**Kick-off: heavy-lift cargo quadcopter with winch**

Our dealers serve crews who build fences, huts and masts where no truck can go. They want a battery-electric quadcopter that carries material on a line, sets it down and lets go with nobody near it. We plan 300 a year.

What it must do:
- Lift 50 kg on 30 m of line, and wind at 0.3 m/s or more at any line length.
- Take off at no more than 110 kg, the limit of our customers' permits.
- Hover for 6 minutes at that mass and land with a fifth of the charge left.
- Get down safely if one battery cuts out.
- Release the load on the ground, never in the air. If the line snags, the pilot must be able to get free.
- Hang its hook at least 150 mm clear of the ground when it stands.

How it is used:
- It travels in a van, in a space of 1,300 x 1,300 mm and 900 mm high. Two people get it ready without tools.
- Batteries are changed in gloves, without tools. None may weigh more than 10 kg.
- It flies in rain and is hosed down. Electrical units must be IP67.
- Dealers replace propellers, motors and electronics with hand tools, and want few different spares on the shelf.

Works cost, batteries included, should stay under 9,000 euros.

We are a metalworking shop with some moulding presses. We have no composite lay-up, so composites come in as standard stock. Mouldings thicker than about 6 mm sink on our presses.

Please come back with a layout, the load cases behind it, and an honest list of what still has to be tested.

## Design

## What 110 kg asks of four rotors

At 110 kg each rotor lifts 110 x 9.81 / 4 = 270 N. The van forces folding, the loss of one battery sets the propeller's size, and the 10 kg limit splits the battery.

With 1,422 mm propellers the disc area is 6.35 m². Ideal hover power is 1,079 N x √(1,079 / (2 x 1.225 x 6.35)) = 9.0 kW. At an assumed overall efficiency of 0.65 that is 13.8 kW, or 267 A at 51.8 V.

| Choice | Alternative | Why it loses |
|---|---|---|
| 1,422 mm propellers, shafts on a 1,600 mm square | 1,200 mm | 316 A in hover, so one battery alone would overload its 300 A plug |
| Folding blades | One-piece propeller | Folded, each rotor lies 286 and 463 mm off the centre lines, so 711 mm blades would reach outside the van space at any angle |
| Arms fold sideways, all the same way round | Fold down | The rotor would hang 626 mm below a hinge that is 600 mm above the ground |
| | Fold in mirrored pairs | Left and right joints: more spares and more set-ups |
| Two 20 Ah packs in parallel | One 40 Ah pack | Its cells alone weigh 11.2 kg |
| Moulded nylon blades | Carbon blades | We have no lay-up, and eight bought ones would eat into the 9,000 euros |

Neighbouring discs clear each other by 178 mm.

## Frame and arms

Four milled corners and four 30 x 60 x 2 box beams make a square frame, 400 mm across the beams. Packs hang on the flanks, the nose carries the avionics, and the winch hangs below the middle.

Each arm is bought carbon tube: 68 x 64 mm inboard of the fold and 50 x 46 outboard. At peak torque the thrust is about 270 x 35 / 17 = 556 N. Where the outer tube leaves its joint the lever is 536 mm: 298 N m / 3,480 mm³ = 86 MPa in the plain tube. The 34 x 24 mm lead opening under the controller still has to be worked out against the supplier's strength.

The fold itself has to carry 556 N x 0.626 m = 348 N m; its ferrules and collar still have to be calculated for that, fatigue included. A pin alone would rattle, so a half shell cradles the outer ferrule and a collar on that ferrule's thread wedges over the shell's 5° taper. That taper holds by friction. The price is 11 turns per arm. Vibration can beat friction, and an arm that folds in flight brings everything down, so a second, positive lock must keep the tight collar from turning; it has to work by hand. Still to be worked out is how it catches the collar wherever the taper stops it: from one of the ten flutes to the next, the collar already moves 2 / 10 = 0.2 mm along the taper. Folded at 130°, a leaf spring's stud holds the arm.

The landing gear has no load case yet: a hard landing must be worked out, then drop-tested.

## Rotors

The bought motor kit gives 17 N m continuously and 35 N m at peak, driving directly. Loaded hover needs about 17 N m at an estimated 1,750 rpm. That leaves no continuous reserve, so winding temperature is an early test; if it is too high, the motor must grow.

The 42CrMo4 shaft runs in two 6003 bearings. The lower one takes the thrust. The upper one floats on a wave spring.

Each blade swings on a bush between hub and cap. A disc spring gives the friction that keeps it folded, and spinning throws it straight. The pull at peak speed is estimated at 9 kN, or 9,000 / ((50 - 21) x 17) = 18 MPa on average across the eye. Beside the hole the peak is estimated at 55 MPa, which pull tests must confirm, with repeated loads on warm, moist blades too, for nylon creeps and fatigues. The eye is 17 mm thick, which would sink if moulded at once. So a core a third as thick is moulded first, and the blade is moulded round it in layers of about 5.7 mm. Both are nylon with carbon fibre, for glass would make them heavier and less stiff against flutter.

## Winch and hook

On the full drum the line pulls at 54.5 mm: 490 N x 0.0545 m = 26.7 N m. Motor and 25:1 reducer give 31 N m, and the reducer is rated at 40. The spring-applied brake could hold 3.2 x 25 = 80 N m without power, but the reducer's peak rating of 64 governs. At 96 rpm the line runs at 0.55 m/s from the outer layer and 0.40 from the inner.

The reducer lies inside the drum, which keeps the winch short. A belt-driven guide lays the 3 mm line in six layers. Its eye carries a hot-wire cutter for a snagged line.

The hook needs no power. A load pulls two links, which shut the jaws. When the line goes slack, a light spring opens them against an oil damper, so that a short bounce doesn't release the load. A thumb-set latch keeps the sling in until the first lift, then falls aside.

## Power and water

Each pack has its own switch and fuse. Packs feed two stacked copper busbars. With one pack alone and nearly empty, the current beside a post hole is 299 A / 56.4 mm² = 5.3 A/mm². Leads run inside the arms, with a coil of slack for the fold, to a controller on each arm.

Power bay, avionics box, packs and controllers are each sealed. The nose and the winch's drum room stay open, so what lies there is sealed or potted on its own.

## Materials and processes at 300 a year

| Pieces | Material | Process | What it asks of the shape |
|---|---|---|---|
| Corners, hubs, winch plates | 6061-T6 | Milled | Few set-ups, pockets with cutter radii |
| Ferrules, motor bases, bells | 6061-T6 | Turned, then milled | Round bodies |
| Controller cases, motor mounts, pack cases, winch housing | 6063-T6 | Extruded, then milled | One constant section |
| Deck, cradle, bulkhead | 5052-H32 | Laser, brake | Even thickness |
| Skids | Stainless 304 tube | Mandrel bent | 42 mm bends on 28 mm tube |
| Blades, tees | PA6-GF30, in the blades PA6-CF30 | Moulded | Thin layers, draft |
| Hood | ASA | Vacuum formed | One male tool, open below |
| Jaws, links | S355 | Laser, reamed | Flat |
| Seals | EPDM, foam | Pressed or die cut | Simple partings |

Bought: motor kits, reducer, brake, bearings, carbon tubes, cells, connectors, load cell, radars, cameras and radio, and later the parachute, which isn't in the model yet.

## Assembly and service

1. Bond and screw the frame; fit pack guides, nose sensors and deck.
2. Hang the finished winch and hook; fit the landing gear.
3. Bolt on the root sockets and bond a complete arm into each.
4. Stack the busbars; close hood and nose.
5. Fit propellers and slide in the packs.

With lid, lead cover and phase plug off, a controller board is unscrewed and lifts straight off its supply plug. A motor comes off with four bolts and a plug, once its pod and lead cover are off. The inner tube is bonded at both ends, so breaking one is a workshop repair.

## Check against the brief

Two needs are missed: the model below lacks the collar lock and the parachute, and it can't be released without both.

| Target | Verdict |
|---|---|
| 50 kg, 30 m | To be tested: the drum holds 32 m, but 31 N m against 26.7 leaves out the hook's weight and the guide's friction, and the rotors have no continuous reserve |
| 0.3 m/s | Met: 0.40 at the slowest layer |
| Take-off 110 kg | To be tested: 100 kg on the 50 kg design mass, but my sum of the pieces is nearer 57 kg, which leaves about 3 kg for the parachute |
| 6 min hover | To be tested; 32 Ah / 267 A = 7.2 min |
| One battery out | To be tested; 267 A, and 13.8 kW / 46.2 V = 299 A once the cells sag to an assumed 3.3 V. A 300 A fuse would be too close when a blown fuse means a fall, so each pack has one of 400 A (299 / 0.75 = 399 A). It must be larger still if the measured hover current asks for it, and leads, switch and plug have to be checked behind it; the plug's 300 A leaves no reserve either |
| Release on the ground only | To be tested; about 2 s of slack line opens the hook |
| Free of a snag | To be tested; line cutter in the guide's eye |
| Hook 150 mm clear | Met: 168 |
| Van space | To be tested: about 1,100 x 1,155 x 793 as drawn, to which the parachute may add 107 in height |
| Ready without tools | To be tested: collars and blades move by hand, but a collar's taper may bind after a loaded flight, and must then be steeper |
| Pack change in gloves, 10 kg | To be tested: pull-pin latch, no tools; a pack is estimated at 8.4 kg |
| IP67 | To be tested, and hosing down with a water jet too, which IP67 doesn't cover |
| Dealer repairs, few spares | Met for propellers, motors and controllers; the other electronics still have to be tried; four like arms, but two hands of blade |
| 9,000 euros | Not costed yet, and a priced parts list must settle it before release; like arms, shared extrusions, bought drives and a formed hood serve it, but the parachute adds to it |

Weak spots: a quadcopter can't lose a rotor, and up to 110 kg would fall on whoever is below. It must carry a rocket-fired parachute, whose weight has to fit into the 3 kg left; below its lowest safe height, which has to be tested, nobody may be under the aircraft. Its canopy, its seat above the hood and the slings that lead its opening pull to the frame's corners still have to be worked out. The boards' high currents rest on calculation. Blade flutter is estimated near 3,400 rpm, against 2,750 at peak torque in thin mountain air. Both need bench tests before anyone flies it.

design.py (build123d, millimetres) builds the pieces and their assembly, and ends with product, the parts list, where each made piece names the folder of its shop programs. Its other words: bodies: what moves as one, the first standing still; joins: how the copies of a body hold; joints: a tree, each at 0 in the pose drawn; stops: copies that meet at the end of a range; loops: pins that close a linkage; couples: gears, screws, belts and cables; followers: pushed along until they touch; springs: their two ends; cables: drawn only; order: each copy with the way it comes from, and how far; show: about six seconds of the product at work; limbs: a latch, tab or flap that bends as part of its piece; carries: the load of its use; yearly: how many are made in a year; spec: the ratings, loads, sizes and flows of such a product; drives: what moves each axis; tools: tool points with their payload; balances: it walks, flies, swims or balances. Part 1 of 6:

FILE: design.py
"""Heavy-lift cargo quadcopter with folding arms, two side packs and a belly winch. The nose points to -y."""
import math
from functools import cache

from build123d import *


# ---------------------------------------------------------------- main sizes
ROOT2 = math.sqrt(2)
ROTOR_SPACING, PROP_D, PROP_PITCH = 1600, 1422, 508
ROTOR_R = ROTOR_SPACING / ROOT2
ARM_Z = 600
ARM_ANGLES = (225, 315, 45, 135)  # front right, front left, rear left, rear right
ROTOR_ANGLES = (-33, 28, -33, 28)
CLEAR = {3: 3.4, 4: 4.5, 5: 5.5, 6: 6.6, 8: 9}
SEAT, JOURNAL = -0.01, 0.01  # by how much a bearing's bore in a housing, and its place on a shaft, differ from its sizes
BOND = 0.03  # play of a bearing's ring that floats, or is set in retaining compound
LEAD_IN = 0.5  # chamfer at the mouth of a seat
BUSH_FIT = 0.04  # polymer bushes are sold this much over their reamed holes
COARSE = {3: 0.5, 4: 0.7, 5: 0.8, 6: 1, 8: 1.25, 10: 1.5, 12: 1.75}

# centre frame
BEAM_AT, BEAM_W, BEAM_H, BEAM_WALL, BEAM_L = 185, 30, 60, 2, 274
FRAME_OUT, FRAME_LOW, FRAME_TOP = BEAM_AT + BEAM_W / 2, ARM_Z - BEAM_H / 2, ARM_Z + BEAM_H / 2
NODE_R = BEAM_AT * ROOT2
CORNER, CORNER_WALL, CORNER_FLOOR = 78, 3, 6
TONGUE_W, TONGUE_H, TONGUE_L, TONGUE_LEAD = 25.6, 55.6, 42, 1.5  # epoxy fills the play in the beam and carries the arm's moment
TONGUE_SCREWS = (128, 107)  # from the beam's middle
ROOT_R, ROOT_FLANGE, ROOT_L, ROOT_OD, ROOT_BOLT, ROOT_PILOT = NODE_R + CORNER / 2, 7, 60, 74, 30, 40
CABLE_HOLE, PACK_HOLE, SLEEVES = 24, 30, {5: 8, 6: 10}  # a sleeve round each bolt through a beam, set in sealant, keeps it from being crushed
DECK_T, CRADLE_T, CRADLE_W, CRADLE_LOW, CRADLE_BOLT = 1.5, 2.5, 100, 519, 64
HOOD_WALL, HOOD_BASE, HOOD_EDGE, HOOD_DIAGONAL, HOOD_SCREW = 1.5, 184, 197, 218, (70, 191.5)

# landing gear
LEG_LEAN, LEG_D, LEG_WALL, SKID_WALL, BAR_D, BAR_WALL, BAR_Z = 15, 28, 1.5, 1, 20, 1, 121
LEG_SLOPE = math.tan(math.radians(LEG_LEAN))
LEG_TILT = math.degrees(math.atan(LEG_SLOPE * ROOT2))  # the lean seen square to the diagonal
TEE_AT = BEAM_AT + (ARM_Z - BAR_Z) * LEG_SLOPE
FOOT_AT = BEAM_AT + (ARM_Z - LEG_D / 2) * LEG_SLOPE
SOCKET_OD, SOCKET_L, SOCKET_TOP, SOCKET_BOLT = 42, 55, 19, 40
LEG_L = (ARM_Z - CORNER / 2 - BAR_Z) / math.cos(math.radians(LEG_TILT)) - SOCKET_TOP
BAR_L = 2 * (TEE_AT - 17.5)
SKID_R, SKID_HEEL, SKID_SHOULDER, SKID_RISE = 42, 185, 120, 161
TEE_WALL, TEE_L, TEE_BRANCH, TEE_GAP, TEE_EAR, TEE_BOSS = 3, 80, 48, 0.5, 4, 11
TEE_ANGLE = math.degrees(math.acos(LEG_SLOPE / math.sqrt(1 + 2 * LEG_SLOPE**2)))

# arms
INNER_OD, INNER_ID, OUTER_OD, OUTER_ID, GLUE = 68, 64, 50, 46, 0.2
BAND_BORE, RAW_BORE = OUTER_OD + 0.2, OUTER_OD - 0.8  # controller and motor mount are extruded small and bored, so that they slide along the tube until their screws pinch them
FOLD_R, FOLD_Y, FOLD, PIN_D, KNUCKLE = 505, 30, 130, 8, 8.5
FORK_IN, FORK_OUT, ROOT_BORE, FERRULE_BORE, FERRULE_FACE, CRADLE_D = 15, 30, 34, 42, 12, 55
SPIGOT = (-105, -29)
CONE = ((24, 66), (44, 62.5))  # station and diameter at both ends of the locking taper
SHOULDER = CONE[0][0] - 2  # the collar wedges on the taper before it can reach the ferrules' shoulders
COLLAR_OD, COLLAR_END, COLLAR_THREAD, THREAD_START, THREAD_END, COLLAR_PITCH = 75, 90, 58, 50, 70, 2
COLLAR_TRAVEL = THREAD_END - THREAD_START + COLLAR_PITCH
TUBE_START, TUBE_END, RIVET_AT = FOLD_R + 20, ROTOR_R + 28, 412
CLOCK_R, CLOCK_PIN, CLOCK_HOLE = (318, FOLD_R + 82), (4, 6), 4.1  # a pin through each tube's glued seat keeps the rotor's axis upright
ANTENNA_R, ANTENNA_PAD, ANTENNA_EAR, MAST_H = 341, 52, 48.5, 58
CASE_R, CASE_L, CASE_W, CASE_TOP, CASE_LEDGE, CASE_ROUND = 830, 142, 60, 43, 29, 5
CASE_BANDS = ((13, 30), (46, 74), (109, 126))
CASE_LID, BOARD_T, HEAVY_T, PINCH_Z, LEAD_Z = 3, 1.6, 2, -35, 37.5  # boards with heavy copper are the thicker ones
GASKET_T, LID_FEET, FOOT_D = 3, 1.9, 5  # the lid's four feet stop it when the foam is squeezed by 37 %
MOUNT_CLAMP, MOUNT_BAND, MOUNT_W, MOUNT_PLATE, MOUNT_R, SIDE_SCREW_Z, POD_SCREW_Z = (-149, -98), 12, 58, (29, 34), 46, 12, 7
POD_WALL, POD_SEAM = 2, 0.15

# motors and propellers; heights count from the top of the motor mount
BELL_D, BELL_Z, BELL_WALL, BELL_SEAT, BASE_D = 144, (8, 54), 1.5, 69, 106
STATOR_D, STATOR_BORE, STATOR_Z, STATOR_TEETH, MAGNETS = 128, 48, (20, 44), 36, 42
SHAFT_D, SHAFT_HEAD, BEARING_Z = 17, 21, (8, 34)
HUB_PIVOT, HUB_SEAT, HUB_FLOOR, HUB_BLOCK, CAP_T, EYE_D, EYE_T, BUSH_D = 60, 3, 9, 27, 5.5, 50, 17, 14
WASHER_T, SPRING_H = 1.5, 1.3  # each blade lies between two thrust washers; a disc spring under them, 1.8 high when free, gives the friction that keeps it folded
HUB_GAP = EYE_T + 2 * WASHER_T + SPRING_H
BLADE_FOLD, CONING = 125, 2.4
# Radius, chord and thickness. The solid section, thickest near its leading edge, keeps flutter above 3,400 rpm; peak torque comes at 2,750.
BLADE_ROWS = [(60, 38, 16), (85, 38, 15), (115, 48, 13), (150, 74, 11.5), (190, 98, 10), (235, 108, 9.2), (290, 105, 8.8), (360, 96, 8), (440, 84, 7), (520, 71, 6),
              (590, 60, 5), (650, 49, 4), (690, 37, 3), (PROP_D / 2, 22, 2.2)]

# packs
PACK_X, PACK_Z, PACK_W, PACK_L, PACK_R, PACK_WALL = 303, 437, 142, 216, 8, 2.2
PACK_BASE, PACK_RIM, PACK_LID, LID_WALL, CHANNEL_W, CHANNEL_DEEP, PACK_SCREW = 2, 229, 28, 2.5, 62, 6, 7.5
CELL, CELLS, PAD_T = (9, 170, 190), 14, 5
CHEEK_Z, CHEEK_H, CHEEK_Y, CHEEK_T, CHEEK_BOLT = 610, 84, 114, 5, (90, 12)
PLUG_X, PLUG_SCREW, SOCKET_SCREW = -86.5, 35, 37
PLATE_T, RIB_X, RIB_W, RIB_RAMP = 3, -16, 10, 20  # the rib in each channel lies off centre, so that a pack that is turned round stops on the cheeks' key rails
RAIL_W, RAIL_PLAY, RAIL_LEAD, KEY_RAIL = 6, 0.4, (4, 3, 15), (20.5, 3, 2.5)  # lead: across, in depth and along; key: its outer flank, width and overlap with the rib

# nose
NOSE_WALL, NOSE_RIM, NOSE_SIDE, NOSE_SCREW_Y, NOSE_SCREW_Z = 2.5, -180, 155, -255, (575, 615)
SHEET_T, BRACKET_Y, SENSOR_Z, LAMP_X, CAMERA_X = 2, -234, 490, 80, -52
BOX, BOX_Z, BOX_LID, DAMPER_H = (110, 70, 34), 668, 3, 15

# winch: x and y lie as the product's x and z, and z runs forward along the drum
WINCH_X, WINCH_Z, HOUSING_R, HOUSING_WALL, HOUSING_Z, LOBE_R, KEEL_R, PAD_TOP = -25, 403, 68, 2.4, (-32, 85), 25, 15, 76
BELT_CENTRES, LOBE_ANGLE, EYE, GUIDE_ROD, GUIDE_Z, GUIDE_TRAVEL = 89.5, -24, (35, -63), (57, -52), 6, 26
DRUM_TEETH, GUIDE_TEETH, GUIDE_LEAD = 20, 40, 6  # the guide moves on by one line's width for each turn of the drum
DRUM_CORE, DRUM_FLANGE, DRUM_Z, LINE_D, LINE_FULL, LINE_L, RATIO = 76, 120, (-22, 34), 3, 112, 30000, 25  # six layers hold 32 m, so that dead turns stay on
FRONT_T, REAR_T, CAP_D, CAP_H, COVER_H, CELL_H, LINE_SLOT = 8.5, 8, 110, 45, 28.5, 40, 14

# hook; heights count from the top of its disc
HOOK_Z, DISC_D, DISC_H, TOP_PIN, JAW_PIN, ELBOW, JAW_T, LINK_T, HOOK_PIN, JAW_OPEN = 284, 100, 24, -31, -68, (24, 3), 6, 3, 6, 45

# ---------------------------------------------------------------- small helpers
UP, DOWN, CUT = (0, 0, 1), (0, 0, -1), Mode.SUBTRACT
HANGS, STANDS = (Align.CENTER, Align.CENTER, Align.MAX), (Align.CENTER, Align.CENTER, Align.MIN)
SIDES = (1, -1)


def polar(r, angle):
    return r * math.cos(math.radians(angle)), r * math.sin(math.radians(angle))


def ring_of(r, count, first=0):
    return [polar(r, first + k * 360 / count) for k in range(count)]


def four(x, y):
    return [(i * x, j * y) for i in SIDES for j in SIDES]


def both_sides(points):
    """A half outline with y >= 0, completed by its mirror image."""
    return [*points, *[(p[0], -p[1], *p[2:]) for p in reversed(points) if p[1]]]


def mirrored_quarter(points):
    return both_sides(points + [(-p[0], *p[1:]) for p in reversed(points)])


def at(point, way=UP):
    """The place of a screw or a hole: its z points out of the work."""
    return Location(Plane(point, z_dir=way))


def level(points, z, way=UP):
    return [at((x, y, z), way) for x, y in points]


def outline(points):
    """A closed outline; a third number rounds that corner."""
    corners = [p[:2] for p in points]
    if sum(a[0] * b[1] - a[1] * b[0] for a, b in zip(corners, corners[1:] + corners[:1])) < 0:
        corners.reverse()
    with BuildSketch() as sketch:
        Polygon(*corners, align=None)
        for x, y, r in (p for p in points if len(p) > 2):
            fillet(sketch.vertices().sort_by_distance((x, y, 0))[0], r)
    return sketch.sketch


def wrapped(circles):
    """The outline of a band stretched round circles (x, y, r), given anticlockwise."""
    touches = []
    for (x0, y0, r0), (x1, y1, r1) in zip(circles, circles[1:] + circles[:1]):
        angle = math.degrees(math.atan2(y1 - y0, x1 - x0) - math.acos((r0 - r1) / math.hypot(x1 - x0, y1 - y0)))
        touches.append((angle, Vector(x0, y0) + polar(r0, angle), Vector(x1, y1) + polar(r1, angle)))
    with BuildSketch() as sketch:
        with BuildLine():
            for (a0, start, end), (a1, onward, _), (x, y, r) in zip(touches, touches[1:] + touches[:1], circles[1:] + circles[:1]):
                Line(start, end)
                ThreePointArc(end, Vector(x, y) + polar(r, a0 + (a1 - a0) % 360 / 2), onward)
        make_face()
    return sketch.sketch


def bent(path, t):
    """The section of a sheet, t thick, whose middle follows the path; inside radii are t."""
    ways = [(Vector(b) - Vector(a)).normalized() for a, b in zip(path, path[1:])]
    flanks = []
    for side in SIDES:
        points = []
        for p, a, b in zip(path, ways[:1] + ways, ways + ways[-1:]):
            q = Vector(p) + Vector(-(a + b).Y, (a + b).X) * (side * t / 2 / (1 + a.dot(b)))
            turn = a.cross(b).Z * side
            points.append((q.X, q.Y, t if turn > 0 else 2 * t) if abs(turn) > 1e-6 else (q.X, q.Y))
        flanks += points[::side]
    return outline(flanks)


def pad(sketch, low, high, plane=Plane.XY, mode=Mode.ADD, taper=0):
    extrude(plane.offset(low) * sketch, high - low, dir=plane.z_dir, mode=mode, taper=taper)


def block(xs, ys, zs, mode=Mode.ADD):
    with Locations((min(xs), min(ys), min(zs))):
        Box(*(abs(b - a) for a, b in (xs, ys, zs)), align=Align.MIN, mode=mode)


def rounded(w, h, r, x=0, y=0):
    return outline([(x + i * w / 2, y + j * h / 2, r) for i, j in ((1, 1), (-1, 1), (-1, -1), (1, -1))])


def slot(a, b, w):
    return wrapped([(*a, w / 2), (*b, w / 2)])


def drill(places, d, depth):
    with Locations(*places):
        Cylinder(d / 2, depth, align=HANGS, mode=CUT)


def boss(places, d, height):
    with Locations(*places):
        Cylinder(d / 2, height, align=STANDS)


def lead_in(places, d, size=LEAD_IN):
    """The chamfer at a hole's mouth."""
    with Locations(*places):
        Cone(d / 2, d / 2 + size, size, align=HANGS, mode=CUT)


def break_edge(start, end, size):
    """A 45 degree chamfer along a level edge."""
    start, end = Vector(start), Vector(end)
    with Locations(Location(Plane((start + end) / 2, end - start, UP)) * Rot(45, 0, 0)):
        Box((end - start).length, size * ROOT2, size * ROOT2, mode=CUT)


def turn(profile, axis=Axis.Z):
    """Revolves a half section of (diameter, station) points."""
    along_z = axis == Axis.Z
    points = [(p[0] / 2, p[1], *p[2:]) if along_z else (p[1], p[0] / 2, *p[2:]) for p in profile]
    revolve((Plane.XZ if along_z else Plane.XY) * outline(points), axis)


@cache
def make_ring(bore, outside, low, high):
    with BuildPart() as ring:
        turn([(bore, low), (outside, low), (outside, high), (bore, high)])
    return ring.part


def faceted(facets, radius, inset=0.0):
    """A body bounded by facets (point, outward normal) and their mirror images in x, with all edges rounded; inset gives the room inside a wall."""
    with BuildPart() as body:
        Box(2000, 2000, 2000)
        for (x, y, z), (u, v, w) in facets:
            for side in SIDES if abs(u) > 0.04 else (1,):
                split(bisect_by=Plane((side * x, y, z), z_dir=(side * u, v, w)).offset(-radius), keep=Keep.BOTTOM)
        offset(amount=radius - inset, kind=Kind.ARC)
    return body.part


# ---------------------------------------------------------------- standard parts
HEADS = {"ISO4762": {3: (5.5, 3), 4: (7, 4), 5: (8.5, 5), 6: (10, 6)}, "ISO7380": {3: (5.7, 1.65), 4: (7.6, 2.2), 5: (9.5, 2.75), 6: (10.5, 3.3), 8: (14, 4.4)},
         "TAPPING": {2.9: (5.5, 2.4), 4.2: (8, 3.4)}}
NUTS = {5: (8, 4.7, 6.2), 6: (10, 5.2, 7), 8: (13, 6.8, 9.2)}


def screw_size(name):
    kind, size = name.split()
    return kind, *map(float, size.lstrip("M").split("x"))


@cache
def make_screw(name):
    kind, d, length = screw_size(name)
    head, high = HEADS[kind][d]
    crown = [(head, 0.9 * high), (0.9 * head, high)] if kind == "ISO4762" else [(head, 0.15 * high), (0.9 * head, 0.4 * high), (0.45 * head, high)]
    tip = [(0.2 * d, -length), (d, 0.8 * d - length)] if kind == "TAPPING" else [(0.8 * d, -length), (d, 0.6 - length)]
    with BuildPart() as screw:
        turn([(0, -length), *tip, (d, 0), (head, 0), *crown, (0, high)])
        with BuildSketch(Plane.XY.offset(high)):
            RegularPolygon(0.45 * d if kind == "ISO4762" else 0.33 * d, 6)
        extrude(amount=-0.55 * high, mode=CUT)
    return screw.part


@cache
def make_nut(d):
    flats, hexagon, high = NUTS[d]
    with BuildPart() as nut:
        with BuildSketch():
            RegularPolygon(flats / 2, 6, major_radius=False)
        extrude(amount=hexagon)
        Cylinder(0.47 * flats, high, align=STANDS)
        drill([at((0, 0, high))], d, high)
    return nut.part


@cache
def make_clip(groove, outside, t):
    with BuildPart() as clip:
        turn([(groove, 0), (outside, 0), (outside, t), (groove, t)])
        block((0, outside), (-0.425 * groove, 0.425 * groove), (0, t), CUT)
    return clip.part


def make_bearing(bore, outside, width, inner):
    """One ring of a sealed ball bearing; the outer ring carries the seals and the balls, which are drawn as a ridge in the inner ring's track."""
    split_d = bore + 0.32 * (outside - bore)
    seat, side, edge = (bore, split_d, 0.6) if inner else (outside, split_d + 0.1, -0.6)
    return make_stepped((side, 0), (seat + edge, 0), (seat, 0.3), (seat, width - 0.3), (seat + edge, width), (side, width),
                        (side, width / 2 + 1), (side - 1.6, width / 2), (side, width / 2 - 1))


RIVET_NUTS = {4: (5.9, 9, 1, 11, 4.5, 4.7), 6: (8.9, 13, 1.5, 15.5, 6.5, 7.2)}  # body, head, head's height, length, thread's length, neck
HOOD_LIFT, HOOD_FOAM = RIVET_NUTS[4][2], 1.5  # the heads of its rivet nuts stop the hood when its gasket is squeezed by a third


def make_rivet_nut(d):
    body, head, high, length, threaded, neck = RIVET_NUTS[d]
    with BuildPart() as nut:
        Cylinder(head / 2, high, align=STANDS)
        Cylinder(body / 2, length - high, align=HANGS)
        chamfer(nut.faces().sort_by(Axis.Z)[0].edges(), 0.4)
        with Locations((0, 0, (high - length) / 2 - 0.3)):
            with PolarLocations(body / 2, 24):  # straight knurl
                Box(0.3, 0.06 * body, length - high - 0.6, mode=CUT)
        drill([at((0, 0, high))], d, length)
        drill([at((0, 0, high))], neck, length - threaded)  # the neck that folds
    return nut.part


def make_stepped(*profile):
    with BuildPart() as piece:
        turn(profile)
    return piece.part


def make_dowel(d, length):
    return make_stepped((0, 0), (0.8 * d, 0), (d, 0.1 * d), (d, length - 0.1 * d), (0.8 * d, length), (0, length))


def make_grommet(hole, bore, panel, flange=2):
    """The panel lies under z = 0."""
    return make_stepped((bore, flange), (hole + 4, flange), (hole + 4, 0), (hole, 0), (hole, -panel), (hole + 4, -panel), (hole + 4, -panel - flange), (bore, -panel - flange))


def make_seal(bore, holes):
    """A flanged rubber plug for a bush, with a hole (x, y, d) for each cable; it is slit to each, so that the cables are laid in with their plugs on."""
    with BuildPart() as seal:
        turn([(0, 1.5), (bore + 4, 1.5), (bore + 4, 0), (bore + 1.4, 0), (bore + 1.4, -3), (bore - 0.4, -4), (0, -4)])
        for x, y, d in holes:
            drill([at((x, y, 1.5))], d, 6)
    return seal.part


def make_bush(hole):
    """Lines a cable's way through both walls of a beam."""
    return make_stepped((hole - BUSH_WALLS, BUSH_LIP), (hole + 4, BUSH_LIP), (hole + 4, 0), (hole - 0.1, 0), (hole - 0.1, -BEAM_W), (hole - BUSH_WALLS, -BEAM_W))


def make_tie(tube, lead=3):
    """A cable tie round a tube along z and a lead on its -x side."""
    with BuildPart() as tie:
        pad(wrapped([(0, 0, tube / 2 + 1.2), (-(tube + lead) / 2, 0, lead / 2 + 1.2)]), -1.8, 1.8)
        block((-tube / 2 - lead - 4.6, -tube / 2 - lead - 0.2), (-3.2, 3.2), (-3.1, 3.1))
        pad(wrapped([(0, 0, tube / 2), (-(tube + lead) / 2, 0, lead / 2)]), -4, 4, mode=CUT)
    return tie.part


def make_module(size, r, holes=(), d=3, window=0):
    """A sealed unit that stands on z = 0, with tapped holes in its back and a round window in its face."""
    with BuildPart() as module:
        pad(rounded(*size[:2], r), 0, size[2])
        chamfer(module.faces().sort_by(Axis.Z)[-1].edges(), min(r / 2, 3))
        if holes:
            drill(level(holes, 0, DOWN), d, 8)
        if window:
            boss([at((0, 0, size[2]))], window, 4)
            drill([at((0, 0, size[2] + 4))], window - 3, 2)
    return module.part


def board_plan(size, corner=0):
    w, h = size[0] / 2, size[1] / 2
    return outline(mirrored_quarter([(w, h - corner), (w - corner, h)])) if corner else rounded(*size, 2)


def make_board(size, holes, *leads, t=BOARD_T, corner=0):
    """leads: the places and the hole's size of each kind of heavy lead or pin."""
    with BuildPart() as board:
        pad(board_plan(size, corner), 0, t)
        for points, d in ((holes, 3.2), *leads):
            drill(level(points, t), d, t)
    return board.part


# ---------------------------------------------------------------- centre frame
LEG_TOP = CORNER / 2 * LEG_SLOPE * ROOT2  # where the leg's axis leaves the corner's underside
LEG_SCREWS = [(9, 0), (-7, 9), (-7, -9)]
LEG_FRAME = Pos(LEG_TOP, 0, -CORNER / 2) * Rot(0, -LEG_TILT, 0)
ROOT_BOLTS = four(ROOT_BOLT, ROOT_BOLT)
EAR_POCKET, EAR_POCKET_Y = (12, 40, 15), 31  # between the bolts, behind the root's flange


def along_beam(a, n=0, side=1):
    """A point of a corner, a from the beam's middle and n outboard of the beam's centre line."""
    return (a - BEAM_AT + n) / ROOT2, side * (BEAM_AT - a + n) / ROOT2


def corner_pocket(inset=0):
    """It leaves metal round the root's four bolts."""
    w, front, ear = CORNER / 2 - CORNER_WALL - inset, CORNER / 2 - 19 - inset, ROOT_BOLT - 7 - inset
    return outline(both_sides([(w - 1, ear, 8.3 - inset), (front, ear, 3.5 + inset), (front, w, 8.3 - inset), (-w, w, 8.3 - inset)]))


def tongue_edges(top):
    """The leading edges of both tongues, on top or below."""
    a, z = (BEAM_L / 2 - TONGUE_L / 2, TONGUE_H / 2) if top else (BEAM_L / 2 - TONGUE_L, -TONGUE_H / 2)
    return [[(*along_beam(a, n * TONGUE_W / 2, side), z) for n in SIDES] for side in SIDES]


@cache
def make_corner():
    half, w = CORNER / 2, TONGUE_W / 2

    def plan(a, lead=0):
        tip = [along_beam(a + lead, w), along_beam(a, w - lead), along_beam(a, lead - w), along_beam(a + lead, -w)] if lead else [along_beam(a, w), along_beam(a, -w)]
        return outline(both_sides([(half, half), (w * ROOT2 - half, half, 10.5), *tip, (-half, half - w * ROOT2, 10.5)]))

    with BuildPart() as corner:
        pad(plan(BEAM_L / 2), -half, half)
        pad(plan(BEAM_L / 2 - TONGUE_L / 2), -TONGUE_H / 2, TONGUE_H / 2)
        pad(plan(BEAM_L / 2 - TONGUE_L, TONGUE_LEAD), -TONGUE_H / 2, 12 - TONGUE_H / 2)
        for edge in tongue_edges(True) + tongue_edges(False):
            break_edge(*edge, TONGUE_LEAD)
        pad(corner_pocket(), CORNER_FLOOR - half, half, mode=CUT)
        drill([at((half, 0, 0), (1, 0, 0))], ROOT_PILOT, half)
        drill([at((-half, 0, 0), (-1, 0, 0))], ROOT_BORE, half)
        drill([at((half, y, z), (1, 0, 0)) for y, z in ROOT_BOLTS], 6, 17)
        for s in SIDES:
            pad(rounded(*EAR_POCKET[:2], 5.5, s * EAR_POCKET_Y), half - EAR_POCKET[2], half, Plane.YZ, CUT)
        drill(level([(LEG_TOP + x, y) for x, y in LEG_SCREWS], -half, DOWN), CLEAR[5], CORNER_FLOOR)
        drill(level([along_beam(TONGUE_SCREWS[0], side=s) for s in SIDES], TONGUE_H / 2), 5, 13)
        drill(level([along_beam(a, side=s) for a in TONGUE_SCREWS for s in SIDES], -TONGUE_H / 2, DOWN), 5, 12)
    return corner.part


def make_corner_plug():
    """A rubber cup that keeps the rain out of the corner's pocket."""
    with BuildPart() as plug:
        pad(corner_pocket(-2.5), 0, 1.5)
        pad(corner_pocket(-0.2), -6, 0)
        pad(corner_pocket(1.8), -6, 0, mode=CUT)
    return plug.part


CORNER_SEAL_T = 6


def make_corner_seal():
    """Shuts the gap between two beams and their corner, under the hood and on the deck."""
    half, w = CORNER / 2, TONGUE_W / 2
    with BuildPart() as seal:
        pad(outline(both_sides([(-half, half - w * ROOT2, 10.5), along_beam(BEAM_L / 2, -w), along_beam(BEAM_L / 2, -BEAM_W / 2), along_beam(BEAM_L / 2 - 22, -BEAM_W / 2)])), 0, CORNER_SEAL_T)
    return seal.part


CHEEK_BOLTS = [(x, CHEEK_Z - ARM_Z + z) for x, z in four(*CHEEK_BOLT)]
SOCKET_BOLTS = [(s * SOCKET_SCREW, 10) for s in SIDES]
BULKHEAD_BOLTS = four(80, 15)
BEAM_BOLTS = {"Side beam": [(CHEEK_BOLTS, 6), (SOCKET_BOLTS, 5)], "End beam": [(BULKHEAD_BOLTS, 5)], "Rear beam": []}
END_CABLES, PACK_CABLES, BUSH_WALLS, BUSH_LIP = (30, 8), (0, 10), 3, 1.5  # where cables pass the beams
NOSE_LEADS = {"harness": (4.5, -3, 6), "motors": (-3.5, -4, 5), "whip": (5.5, 4.5, 2.5), "mast 1": (1, 6.5, 2.5), "mast 2": (-3.5, 5.5, 2.5), "video": (-6.5, 1.5, 1.2)}  # x, z and diameter
REAR_LEADS = {"camera": (0, -2, 3), "video": (0, 4, 1.2)}
PACK_LEADS = {"plus": (0, -6.3, 11), "minus": (0, 6.3, 11), "bus": (9.5, 0, 3)}
DECK_LEADS = {"motor": (0, 0, 6), **{name: (*polar(6, a), d) for name, a, d in (("cutter", 340, 2.5), ("load cell", 60, 3), ("encoder", 130, 3), ("switch", 200, 3), ("brake", 270, 3))}}


@cache
def make_beam(name):
    """Along x, with its outer face toward +y. A side beam carries a pack and the cradle, the end beam the nose, and the rear beam only its camera."""
    side = name == "Side beam"
    with BuildPart() as beam:
        Box(BEAM_L, BEAM_W, BEAM_H)
        Box(BEAM_L, BEAM_W - 2 * BEAM_WALL, BEAM_H - 2 * BEAM_WALL, mode=CUT)
        drill(level([(s * TONGUE_SCREWS[0], 0) for s in SIDES], BEAM_H / 2), CLEAR[5], BEAM_WALL)
        drill(level([(s * a, 0) for a in TONGUE_SCREWS for s in SIDES], -BEAM_H / 2, DOWN), CLEAR[5], BEAM_WALL)
        drill(level([(s * HOOD_SCREW[0], HOOD_SCREW[1] - BEAM_AT) for s in SIDES], BEAM_H / 2), 6, BEAM_WALL)
        (x, z), hole = (PACK_CABLES, PACK_HOLE) if side else (END_CABLES, CABLE_HOLE)
        drill([at((x, BEAM_W / 2, z), (0, 1, 0))], hole, BEAM_W)
        for points, d in BEAM_BOLTS[name]:
            drill([at((x, BEAM_W / 2, z), (0, 1, 0)) for x, z in points], CLEAR[d], BEAM_WALL)
            drill([at((x, -BEAM_W / 2, z), (0, -1, 0)) for x, z in points], SLEEVES[d] + 0.2, BEAM_WALL)
        if side:
            drill(level([(s * CRADLE_BOLT, 0) for s in SIDES], -BEAM_H / 2, DOWN), 9, BEAM_WALL)
    return beam.part


COAX_HOLE = 5.5  # for an antenna's cable
ROOT_SOCKET = [(ROOT_BORE, -3), (ROOT_PILOT - 1, -3), (ROOT_PILOT - 0.06, -2.5), (ROOT_PILOT - 0.06, 0), (99, 0), (99, ROOT_FLANGE), (ROOT_OD, ROOT_FLANGE), (ROOT_OD, ROOT_L - 1),
               (ROOT_OD - 2, ROOT_L), (INNER_OD + 1.2, ROOT_L), (INNER_OD + GLUE, ROOT_L - 0.5), (INNER_OD + GLUE, ROOT_FLANGE), (ROOT_BORE, ROOT_FLANGE)]


@cache
def make_root_socket():
    with BuildPart() as socket:
        turn(ROOT_SOCKET, Axis.X)
        Box(200, CORNER, CORNER, mode=Mode.INTERSECT)
        drill([at((ROOT_FLANGE, y, z), (1, 0, 0)) for y, z in ROOT_BOLTS], CLEAR[6], ROOT_FLANGE)
        drill([at((ANTENNA_R - ROOT_R, 0, ROOT_OD / 2))], COAX_HOLE, 5)
        drill([at((CLOCK_R[0] - ROOT_R, 0, ROOT_OD / 2))], CLOCK_HOLE, 5)
    return socket.part


ARM_LEADS = {"plus": (6, -3, 8), "minus": (-6, -3, 8), "bus": (0, 7, 4), "mast": (0, 12.5, 2.5), "whip": (0, -10, 2.5)}  # y, z and diameter in the arm
SPARE_WAYS = [(1, "whip"), (2, "whip"), (2, "mast"), (3, "whip"), (3, "mast")]  # the arms that lack these antennas have a pin in the grommet's hole


def make_root_grommet():
    """Grips the arm's leads in the root socket, so that folding pulls on their coil and not on their ends. It is slit to each hole, and laid round the finished leads."""
    with BuildPart() as grommet:
        turn([(0, -1.5), (ROOT_PILOT - 2, -1.5), (ROOT_PILOT - 2, 0), (ROOT_BORE + 0.6, 0), (ROOT_BORE + 0.6, 3.5), (ROOT_BORE - 0.4, 4), (0, 4)])
        for y, z, d in ARM_LEADS.values():
            drill([at((y, z, 4))], d, 6)
    return grommet.part


def make_coax_grommet(bore):
    return make_stepped((bore, 1.2), (8, 1.2), (8, 0), (COAX_HOLE + 0.2, 0), (COAX_HOLE + 0.2, -5), (bore, -5))


# The minus bar lies over the plus bar, so that no lead crosses the other pole. One shield parts them and a second covers them; both reach past all bare metal
BAR_SIZE, BAR_POSTS, POST_D, POST_H, POST_THREAD, POST_STUD, SHIELD = (174, 16, 6), [(s * 58, 0) for s in SIDES], 18, 18, 8, 13, (212, 64, 1.5)
BAR_LUGS, BAR_END = (-36, 36, 18, -18), 78  # where each arm's lug and the packs' lugs lie along a bar
CLIP_R, DRAINS, DRAIN_D = 165, [(s * 100, -s * 158) for s in SIDES], 8
POWER_BOARD, POWER_HOLES, POWER_Y, STANDOFF_H = (124, 84), four(57, 37), -108, 8
DRIVE_BOARD, DRIVE_CORNER, DRIVE_HOLES, DRIVE_Y, DRIVER_H = (132, 52), 10, four(54, 21), 105, 16  # the winch's driver lies on the deck face down
POWER_IN, POWER_OUT, POWER_LEAD = [(-8, 35), (8, 35)], [(-32, 35), (32, 35)], 3.4  # plus and minus
DECK_CABLES, DECK_BORE = (-82, -100), 18
DECK_SCREWS = [p for a in TONGUE_SCREWS for p in four(a, BEAM_AT) + four(BEAM_AT, a)]
DECK_STANDOFFS = [(x, y + POWER_Y) for x, y in POWER_HOLES] + [(x, y + DRIVE_Y) for x, y in DRIVE_HOLES]


def make_deck():
    a, n = BEAM_L / 2 - 1, BEAM_AT - TONGUE_W / 2 - 1
    half = [(FRAME_OUT, a, 3), (n, a, 3), (a, n, 3), (a, FRAME_OUT, 3)]
    with BuildPart() as deck:
        pad(outline(both_sides(half + [(-x, y, r) for x, y, r in reversed(half)])), -DECK_T, 0)
        for points, d in ((DECK_SCREWS, CLEAR[5]), (four(BEAM_AT, CRADLE_BOLT), 14), (BAR_POSTS, CLEAR[6]), (DECK_STANDOFFS, 4.2), ([DECK_CABLES], CABLE_HOLE), (DRAINS, DRAIN_D)):
            drill(level(points, 0), d, DECK_T)
    return deck.part


def make_drain_valve():
    """Lets condensate out of the bay at a front and a rear corner. Its lips are drawn shut and round"""
    return make_stepped((4, 0.8), (DRAIN_D + 2, 0.8), (DRAIN_D + 2, 0), (DRAIN_D, 0), (DRAIN_D, -DECK_T), (DRAIN_D + 2, -DECK_T), (DRAIN_D - 1, -4), (2, -10), (0, -10), (0, -9), (4, -4))


CELL_Y, CELL_TOP_SCREWS, CELL_FOOT_SCREWS = -15, four(13, 13), four(11, 36)
CELL_BOLTS, DOUBLER, DOUBLER_SCREWS = [(x, y + CELL_Y) for x, y in CELL_TOP_SCREWS], (70, 90, 6), four(26, 38)
CRADLE_PATH = [(y * s, z) for s in (-1, 1) for y, z in [(CRADLE_W / 2 + 26, FRAME_LOW - DECK_T - CRADLE_T / 2), (CRADLE_W / 2, FRAME_LOW - DECK_T - CRADLE_T / 2),
                                                        (CRADLE_W / 2, CRADLE_LOW + CRADLE_T / 2)][::-s]]


def make_cradle():
    with BuildPart() as cradle:
        pad(bent(CRADLE_PATH, CRADLE_T), -FRAME_OUT + 2, FRAME_OUT - 2, Plane.YZ)
        drill(level(four(BEAM_AT, CRADLE_BOLT), FRAME_LOW), CLEAR[6], 10)
        drill(level(CELL_BOLTS, CRADLE_LOW + CRADLE_T), CLEAR[6], CRADLE_T)
        drill(level(DOUBLER_SCREWS, CRADLE_LOW + CRADLE_T), CLEAR[5], CRADLE_T)
        for s in SIDES:
            pad(slot((s * 78, 0), (s * 155, 0), 66), CRADLE_LOW, CRADLE_LOW + CRADLE_T, mode=CUT)
        drill([at((s * x, CRADLE_W, (CRADLE_LOW + FRAME_LOW) / 2), (0, 1, 0)) for s in SIDES for x in (25, 70, 115, 160)], 26, 2 * CRADLE_W)
    return cradle.part


def make_doubler():
    """Leads the winch's weight, and the moment of a swinging load, out to the cradle's webs."""
    with BuildPart() as doubler:
        pad(rounded(*DOUBLER[:2], 6), 0, DOUBLER[2])
        drill(level(CELL_BOLTS, DOUBLER[2]), CLEAR[6], DOUBLER[2])
        drill(level(DOUBLER_SCREWS, DOUBLER[2]), 5, DOUBLER[2])
    return doubler.part


def make_busbar():
    with BuildPart() as bar:
        pad(rounded(*BAR_SIZE[:2], 4), 0, BAR_SIZE[2])
        drill(level(BAR_POSTS, BAR_SIZE[2]), CLEAR[6], BAR_SIZE[2])
        drill(level([(x, 0) for x in (0, *BAR_LUGS, BAR_END, -BAR_END)], BAR_SIZE[2]), 6, BAR_SIZE[2])
    return bar.part


def make_busbar_shield():
    with BuildPart() as shield:
        pad(rounded(*SHIELD[:2], 10), 0, SHIELD[2])
        drill(level(BAR_POSTS, SHIELD[2]), CLEAR[6], SHIELD[2])
    return shield.part


def make_busbar_post(stud):
    """An insulator with an insert at each end, or with a stud below."""
    foot = [(0, -POST_STUD), (5, -POST_STUD), (6, 0.5 - POST_STUD)] if stud else [(0, 7), (6, 7)]
    return make_stepped(*foot, (6, 0), (POST_D, 0), (POST_D, POST_H), (6, POST_H), (6, POST_H - POST_THREAD), (0, POST_H - POST_THREAD))


def make_lead_clip():
    """Holds an arm's leads between the bars and the corner; its origin is on the arm's axis."""
    with BuildPart() as clip:
        pad(rounded(20, 20, 3), FRAME_LOW - ARM_Z, FRAME_LOW - ARM_Z + 2)
        block((-2.5, 2.5), (-4, 4), (FRAME_LOW - ARM_Z, 0))
        pad(bundle(ARM_LEADS, 1.2), -2.5, 2.5, Plane.YZ)
        pad(bundle(ARM_LEADS), -3, 3, Plane.YZ, CUT)
    return clip.part


LUG_SIZES = {"Cable lug": (12, 2.5, 9), "Pack lug": (15, 2.5, 12)}  # the palm's width and thickness, and the barrel


def make_lug(name):
    width, palm, barrel = LUG_SIZES[name]
    with BuildPart() as lug:
        pad(slot((0, 0), (8, 0), width), 0, palm)
        boss([at((9, 0, barrel / 2 + 0.1), (1, 0, 0))], barrel, 14)
        drill([at((0, 0, palm))], 6.4, palm)
    return lug.part


HOOD_FACETS = [((HOOD_BASE, 0, 632), (1, 0, 0.14)), ((0, -HOOD_BASE, 632), (0, -1, 0.1)), ((0, HOOD_BASE, 632), (0, 1, 0.14)),
               ((146, -146, 632), (1, -1, 0.17)), ((146, 146, 632), (1, 1, 0.2)), ((100, 60, 796), (1, -0.13, 0.85)),
               ((0, -168, 749), (0, -0.2, 1)), ((0, 70, 796), (0, 0.55, 1)), ((0, 0, 792), UP), ((0, 0, 560), DOWN)]
HOOD_SCREWS = four(*HOOD_SCREW) + four(*HOOD_SCREW[::-1])


@cache
def hood_body(inset):
    return faceted(HOOD_FACETS, 14, inset)


def octagon(edge, diagonal):
    cut = diagonal * ROOT2 - edge
    return outline(mirrored_quarter([(edge, cut), (cut, edge)]))


def make_hood_gasket():
    with BuildPart() as gasket:
        pad(octagon(FRAME_OUT, HOOD_DIAGONAL - 3.5), 0, HOOD_FOAM)
        pad(octagon(HOOD_BASE - 4, HOOD_DIAGONAL - 15), 0, HOOD_FOAM, mode=CUT)
        drill(level(HOOD_SCREWS, HOOD_FOAM), RIVET_NUTS[4][1] + 0.5, HOOD_FOAM)
    return gasket.part


@cache
def make_hood():
    with BuildPart() as hood:
        add(hood_body(0))
        split(bisect_by=Plane.XY.offset(FRAME_TOP))
        pad(octagon(HOOD_EDGE, HOOD_DIAGONAL), FRAME_TOP, FRAME_TOP + HOOD_WALL)
        add(hood_body(HOOD_WALL), mode=CUT)
        drill(level(HOOD_SCREWS, FRAME_TOP + HOOD_WALL), 5, HOOD_WALL)
        drill(level(four(TONGUE_SCREWS[0], BEAM_AT) + four(BEAM_AT, TONGUE_SCREWS[0]), FRAME_TOP + HOOD_WALL), 12, HOOD_WALL)
    return hood.part


# ---------------------------------------------------------------- nose
NOSE_FACETS = [((0, -343, 655), (0, -1, -0.14)), ((0, -338, 674), (0, -0.52, 0.86)), ((0, -242, 731), (0, -0.035, 1)), ((0, -328, 551), (0, -0.18, -1)),
               ((114, -341, 655), (0.76, -0.64, -0.09)), ((105, -242, 730), (0.72, -0.21, 0.66)), ((110, -235, 535), (0.4, -0.1, -0.91)), ((168, -230, 600), (1, -0.06, 0)),
               ((0, -120, 0), (0, 1, 0))]
NOSE_TAB = NOSE_SIDE - NOSE_WALL + 0.2
BULKHEAD_Y = -FRAME_OUT - SHEET_T
BULKHEAD_PATH = [(x * s, y) for s in (-1, 1) for x, y in [(NOSE_TAB - 1, NOSE_SCREW_Y - 10), (NOSE_TAB - 1, BULKHEAD_Y + 1 - (NOSE_TAB - 1 - 128)), (128, BULKHEAD_Y + 1)][::-s]]
BRACKET_PATH = [(BULKHEAD_Y - 1, 594), (BULKHEAD_Y - 1, 537), (BRACKET_Y + 1, 537), (BRACKET_Y + 1, 462)]
DAMPERS = four(30, 15)
RADAR = (80, 64, 38)
RADAR_SCREWS, EYE_SCREWS = four(28, 18), [(0, 7), (0, -7)]


def nose_scoop(inset):
    """The flat panel, with the brow above it, that is sunk in one flank; it opens forward."""
    sections = [Plane.XZ.offset(-y) * outline([(NOSE_SIDE - inset + lean, 520), (NOSE_SIDE - inset + lean, 660 + inset - lean + rise, 6 + inset), (200, 660 + inset - lean + rise), (200, 520)])
                for y, lean, rise in ((-345, -1, 0), (-165, 2, 0))]
    return Solid.make_loft([s.wire() for s in sections], ruled=True)


@cache
def nose_body(inset):
    with BuildPart() as body:
        add(faceted(NOSE_FACETS, 14, inset))
        add([nose_scoop(inset), nose_scoop(inset).mirror(Plane.YZ)], mode=CUT)
        split(bisect_by=Plane.XZ.offset(-NOSE_RIM))
    return body.part


NOSE_SEAT, NOSE_GROOVE = NOSE_SIDE - 0.5, 21  # each screw lies in a groove that runs out forward
NOSE_SCREWS = [at((s * NOSE_SEAT, NOSE_SCREW_Y, z), (s, 0, 0)) for s in SIDES for z in NOSE_SCREW_Z]


def cut_screw_grooves():
    for z in NOSE_SCREW_Z:
        for s in SIDES:
            plane = Plane((s * NOSE_SEAT, NOSE_SCREW_Y, z), (0, -1, 0), (s, 0, 0))
            pad(wrapped([(0, 0, 4.5), (NOSE_GROOVE, 0, 1.2)]), 0, 3, plane, CUT, taper=-10)


@cache
def nose_envelope():
    with BuildPart() as envelope:
        add(nose_body(0))
        cut_screw_grooves()
    return envelope.part


@cache
def make_nose(drilled=True):
    with BuildPart() as nose:
        add(nose_envelope())
        add(nose_body(NOSE_WALL), mode=CUT)
        pad(outline([(-132, BULKHEAD_Y - 0.5), (132, BULKHEAD_Y - 0.5), (133, -150), (-133, -150)]), 500, 800, mode=CUT)
        pad(outline([(BRACKET_Y - 1, 500), (BRACKET_Y - 1, 640), (NOSE_RIM + 1, 684), (NOSE_RIM + 1, 500)]), -200, 200, Plane.YZ, CUT)  # clears the arm roots
        if drilled:
            drill([p * Pos(0, 0, 1) for p in NOSE_SCREWS], CLEAR[4], 6)
    return nose.part


def make_bulkhead():
    with BuildPart() as bulkhead:
        pad(bent(BULKHEAD_PATH, SHEET_T), 540, 736)
        half = [(0, 540), (122, 540), (122, 562), (160, 562), (160, 630), (122, 630), (122, 714), (102, 736), (0, 736)]
        pad(outline(half[1:-1] + [(-x, z) for x, z in reversed(half[1:-1])]), 0, 400, Plane.XZ, Mode.INTERSECT)
        for points, z0, d in ((BULKHEAD_BOLTS, ARM_Z, CLEAR[5]), ([(-END_CABLES[0], END_CABLES[1])], ARM_Z, CABLE_HOLE), (DAMPERS, BOX_Z, CLEAR[4])):
            drill([at((x, BULKHEAD_Y, z0 + z), (0, -1, 0)) for x, z in points], d, SHEET_T)
        drill(NOSE_SCREWS, 5.4, 8)
        pad(rounded(170, 24, 8, 0, 715), 0, 400, Plane.XZ, CUT)
    return bulkhead.part


def make_sensor_bracket():
    with BuildPart() as bracket:
        pad(bent(BRACKET_PATH, SHEET_T), -98, 98, Plane.YZ)
        for s in SIDES:
            pad(rounded(80, 30, 5, s * 82, 459), 0, 400, Plane.XZ, CUT)
        drill([at((x, BULKHEAD_Y, ARM_Z + z), (0, 1, 0)) for x, z in BULKHEAD_BOLTS if z < 0], CLEAR[5], SHEET_T)
        eyes = [(x + x0, z) for x0 in (-LAMP_X, CAMERA_X, LAMP_X) for x, z in EYE_SCREWS]
        drill([at((x, BRACKET_Y, SENSOR_Z + z), (0, -1, 0)) for x, z in RADAR_SCREWS + eyes], CLEAR[3], SHEET_T)
        for x in (-LAMP_X, CAMERA_X, 0, LAMP_X):  # ways that pass the cables' plugs
            pad(slot((x - 6, SENSOR_Z), (x + 6, SENSOR_Z), 6.5), 0, 400, Plane.XZ, CUT)
        pad(slot((-30, -218), (30, -218), 12), 530, 545, mode=CUT)
    return bracket.part


def make_forward_radar():
    with BuildPart() as radar:
        add(make_module(RADAR, 6, RADAR_SCREWS))
        boss([at((24, -RADAR[1] / 2, RADAR[2] - 10), (0, -1, 0))], 7, 9)  # its breather
    return radar.part


BOX_SCREWS, FLIGHT_BOARD, FLIGHT_HOLES, BOX_FLOOR, BOX_LEDGE = four(50, 30), (92, 52), four(42, 22), 2, 7
COMB, BOX_GASKET, BOX_GAP, BREATHER = (72, 12, 3), 1, 0.85, (0, 18)  # the lid's screws squeeze its gasket by 15 %

BOX_LEADS = {"harness": (-29, 6), "motors": (-20, 5), "radio": (-12, 3), "lamp 1": (-5, 3), "camera": (2, 3), "radar": (9, 3), "lamp 2": (16, 3), "ground radar": (23, 3), "receiver": (30, 3)}
COMB_Z = BOX[2] - COMB[1] / 2


def box_room(corner=10):
    w, h = BOX[0] / 2 - COMB[2], BOX[1] / 2 - COMB[2]
    return outline(mirrored_quarter([(w, h - corner, 5.5), (w - corner, h, 5.5)]))


def make_avionics_box():
    with BuildPart() as box:
        pad(rounded(*BOX[:2], 5), 0, BOX[2])
        pad(box_room(), BOX_LEDGE, BOX[2], mode=CUT)
        pad(rounded(74, 58, 5.5), BOX_FLOOR, BOX_LEDGE, mode=CUT)
        block((-COMB[0] / 2, COMB[0] / 2), (-BOX[1] / 2, 0), (BOX[2] - COMB[1], BOX[2]), CUT)
        drill(level(DAMPERS, BOX_FLOOR), CLEAR[4], BOX_FLOOR)
        drill(level(FLIGHT_HOLES, BOX_LEDGE), 3, BOX_LEDGE)
        drill(level(BOX_SCREWS, BOX[2]), 3, 9)
    return box.part


def make_box_seal():
    """Shuts the notch in the box's lower wall. It is slit to each hole, so that the cables are laid in with their plugs on."""
    with BuildPart() as seal:
        Box(*COMB, align=STANDS)
        for x, d in BOX_LEADS.values():
            drill([at((x, 0, COMB[2]))], d, COMB[2])
    return seal.part


def make_box_gasket():
    with BuildPart() as gasket:
        pad(rounded(*BOX[:2], 5), 0, BOX_GASKET)
        pad(box_room(12), 0, BOX_GASKET, mode=CUT)
        drill(level(BOX_SCREWS, BOX_GASKET), CLEAR[3], BOX_GASKET)
    return gasket.part


def make_avionics_lid():
    with BuildPart() as lid:
        pad(rounded(*BOX[:2], 5), 0, BOX_LID)
        drill(level(BOX_SCREWS, BOX_LID), CLEAR[3], BOX_LID)
        drill(level([BREATHER], BOX_LID), 5, BOX_LID)  # the barometer breathes through a membrane
    return lid.part


def make_antenna_clamp():
    """One of two equal halves round a root socket; each screw goes through one half into the other."""
    r = ROOT_OD / 2
    with BuildPart() as clamp:
        pad(antenna_section(), -13, 13, Plane.YZ)
        drill([at((0, ANTENNA_EAR, 6.5))], CLEAR[4], 6)
        drill([at((0, -ANTENNA_EAR, 6.5))], 4, 6)
        drill([at((0, 0, ANTENNA_PAD))], 10, ANTENNA_PAD - r + 1)
    return clamp.part


def antenna_section():
    r = ROOT_OD / 2
    with BuildSketch() as section:
        Circle(r + 4)
        Rectangle(2 * ANTENNA_EAR + 13, 13)
        add(rounded(30, 2 * ANTENNA_PAD, 2))
        fillet([v for v in section.vertices() if abs(math.hypot(v.X, v.Y) - r - 4) < 0.01], 3.2)
        Circle(r, mode=CUT)
        split(bisect_by=Plane.XZ.offset(-0.5), keep=Keep.BOTTOM)
    return section.sketch


ANTENNA_STUD, MAST_STUD = 16, 13.5
MAST_BORE = MAST_H - ANTENNA_STUD - 4.5
MAST = [(5, -MAST_STUD), (8, -MAST_STUD), (10, 1 - MAST_STUD), (10, -3), (8, -3), (8, 0), (28, 0), (28, MAST_H - 6), (31, MAST_H - 4), (31, MAST_H - 1), (29, MAST_H), (8, MAST_H), (8, MAST_BORE), (5, MAST_BORE)]


# ---------------------------------------------------------------- landing gear
LEG_SOCKET = [(0, 9), (SOCKET_OD, 9), (SOCKET_OD, 3 - SOCKET_L), (SOCKET_OD - 6, -SOCKET_L), (LEG_D + 1.1, -SOCKET_L), (LEG_D + 0.1, 0.5 - SOCKET_L), (LEG_D + 0.1, -SOCKET_TOP), (0, -SOCKET_TOP)]
LEG_BOLT = at((0, 19, -SOCKET_BOLT), (0, 1, 0))


def make_leg_socket():
    with BuildPart() as socket:
        turn(LEG_SOCKET)
        split(bisect_by=Plane.XY.rotated((0, LEG_TILT, 0)), keep=Keep.BOTTOM)
        drill([Rot(0, LEG_TILT, 0) * p for p in level(LEG_SCREWS, 0)], 5, 13)
        drill([LEG_BOLT * Pos(0, 0, 4)], 10.5, 4)
        drill([LEG_BOLT], CLEAR[5], 19)
        drill([LEG_BOLT], 5, SOCKET_OD)
    return socket.part


def make_leg():
    with BuildPart() as leg:
        add(make_ring(LEG_D - 2 * LEG_WALL, LEG_D, -LEG_L, 0))
        drill([at((0, LEG_D / 2, SOCKET_TOP - SOCKET_BOLT), (0, 1, 0))], CLEAR[5], LEG_D)
    return leg.part


SPLICE_X, SPLICE_SEAT, SPLICE_WEB, SPLICE_BORE = -14, 17.5, 7, 21
SPLICE_SCREWS = [at((SPLICE_X, 0, s * SPLICE_SEAT), (0, 0, s)) for s in SIDES]
IN_LEG, IN_SKID = LEG_D - 2 * LEG_WALL - GLUE, LEG_D - 2 * SKID_WALL - GLUE
SPLICE = [(SPLICE_BORE, -40), (IN_SKID - 2, -40), (IN_SKID, -39), (IN_SKID, 0), (IN_LEG, 0), (IN_LEG, 44), (IN_LEG - 2, 45), (SPLICE_BORE, 45),
          (SPLICE_BORE, SPLICE_X + SPLICE_WEB), (0, SPLICE_X + SPLICE_WEB), (0, SPLICE_X - SPLICE_WEB), (SPLICE_BORE, SPLICE_X - SPLICE_WEB)]


def make_splice():
    """A spigot that carries the landing moment from skid to leg. It is bonded in the leg; two screws through the tee hold the skid on it."""
    with BuildPart() as splice:
        turn(SPLICE, Axis.X)
        drill(SPLICE_SCREWS[:1], 4, 2 * SPLICE_SEAT)
    return splice.part


SKID_TOP = (BAR_Z - LEG_D / 2) / math.cos(math.radians(LEG_LEAN))
SKID_PATH = [(x * s, y) for s in (-1, 1) for x, y in [(TEE_AT, SKID_TOP), (FOOT_AT, 0), (SKID_HEEL, 0), (SKID_SHOULDER, SKID_RISE)][::-s]]


def make_skid():
    with BuildPart() as skid:
        with BuildLine():
            FilletPolyline(*SKID_PATH, radius=SKID_R)
        with BuildSketch(Plane(SKID_PATH[0], z_dir=Vector(SKID_PATH[1]) - Vector(SKID_PATH[0]))):
            Circle(LEG_D / 2)
            Circle(LEG_D / 2 - SKID_WALL, mode=CUT)
        sweep()
        drill([SKIDS[0].inverse() * tee * SPLICE_SCREWS[0] for tee in (TEES[0], TEES[3])], CLEAR[4], 2 * SPLICE_SEAT)
    return skid.part


TEE_SCREWS = [(32, 22.5), (-32, 22.5), (-9, 41)]  # along the leg and toward the crossbar


BRANCH = at((0, 0, 0), (*polar(1, TEE_ANGLE), 0))


@cache
def tee_body(side):
    with BuildPart() as body:
        boss([at((-TEE_L / 2, 0, 0), (1, 0, 0))], LEG_D + 2 * TEE_WALL, TEE_L)
        boss([BRANCH], BAR_D + 2 * TEE_WALL, TEE_BRANCH)
        for (x, y), root in zip(TEE_SCREWS, ((32, 10), (-32, 10), (6, 36))):
            pad(slot((x, y), root, 11), 0, TEE_GAP + TEE_EAR, taper=2)
        with Locations((SPLICE_X, 0, LEG_D / 2)):
            Cone(5.2, 5, SPLICE_SEAT - LEG_D / 2, align=STANDS)
        drill(SPLICE_SCREWS[:1], CLEAR[4], SPLICE_SEAT - LEG_D / 2 + 1)
        if side < 0:
            with Locations(*TEE_SCREWS):
                Cone(4.9, 4.6, TEE_BOSS, align=STANDS)
        with Locations(*TEE_SCREWS):
            core = CLEAR[4] if side > 0 else 3.2
            Cone(core / 2, core / 2 + 0.12, TEE_BOSS, align=STANDS, mode=CUT)
        split(bisect_by=Plane.XY.offset(TEE_GAP))
        if side < 0:
            mirror(about=Plane.XY, mode=Mode.REPLACE)
    return body.part


def make_tee(side):
    """Half of the clamp that joins leg, skid and crossbar; the leg lies along x and the parting on z = 0."""
    with BuildPart() as tee:
        add(tee_body(side))
        drill([at((TEE_L / 2, 0, 0), (1, 0, 0))], LEG_D, TEE_L)
        drill([BRANCH * Pos(0, 0, TEE_BRANCH)], BAR_D, TEE_BRANCH)
    return tee.part


STRAP_X, STRAP_SCREW, STRAP_W, GROUND_RADAR = 42, 19.5, 16, (106, 78, 22)


def strap_section():
    r = BAR_D / 2
    with BuildSketch() as section:
        add(outline([(25, 0.5 - r), (25, 3.5 - r), (r + 3, 3.5 - r, 2.6), (r + 3, 0), (-r - 3, 0), (-r - 3, 3.5 - r, 2.6), (-25, 3.5 - r), (-25, 0.5 - r)]))
        with BuildSketch(mode=Mode.PRIVATE) as arch:
            Circle(r + 3)
            split(bisect_by=Plane.XZ, keep=Keep.BOTTOM)
        add(arch.sketch)
        add(slot((0, 0), (0, -20), BAR_D), mode=CUT)
    return section.sketch


def make_radar_strap():
    with BuildPart() as strap:
        pad(strap_section(), -STRAP_W / 2, STRAP_W / 2, Plane.YZ)
        drill(level([(0, s * STRAP_SCREW) for s in SIDES], 3.5 - BAR_D / 2), CLEAR[4], 3)
    return strap.part


# ---------------------------------------------------------------- arms and folds; x runs outward, and the ferrules' origin is at the fold
LEAD_HOLE, LEAD_WAY, WHIP_AT = 29, (34, 24, 6), sum(CASE_BANDS[1]) / 2  # along the controller
LOCK_SCREW_X = sum(MOUNT_CLAMP) / 2


def make_inner_tube():
    with BuildPart() as tube:
        turn([(INNER_ID, ROOT_R + ROOT_FLANGE), (INNER_OD, ROOT_R + ROOT_FLANGE), (INNER_OD, FOLD_R + SPIGOT[1]), (INNER_ID, FOLD_R + SPIGOT[1])], Axis.X)
        drill([at((RIVET_AT, 0, INNER_OD / 2))], 4.2, 4)
        drill([at((ANTENNA_R, 0, INNER_OD / 2))], COAX_HOLE, 4)
        drill([at((CLOCK_R[0], 0, INNER_OD / 2))], CLOCK_HOLE, 4)
    return tube.part
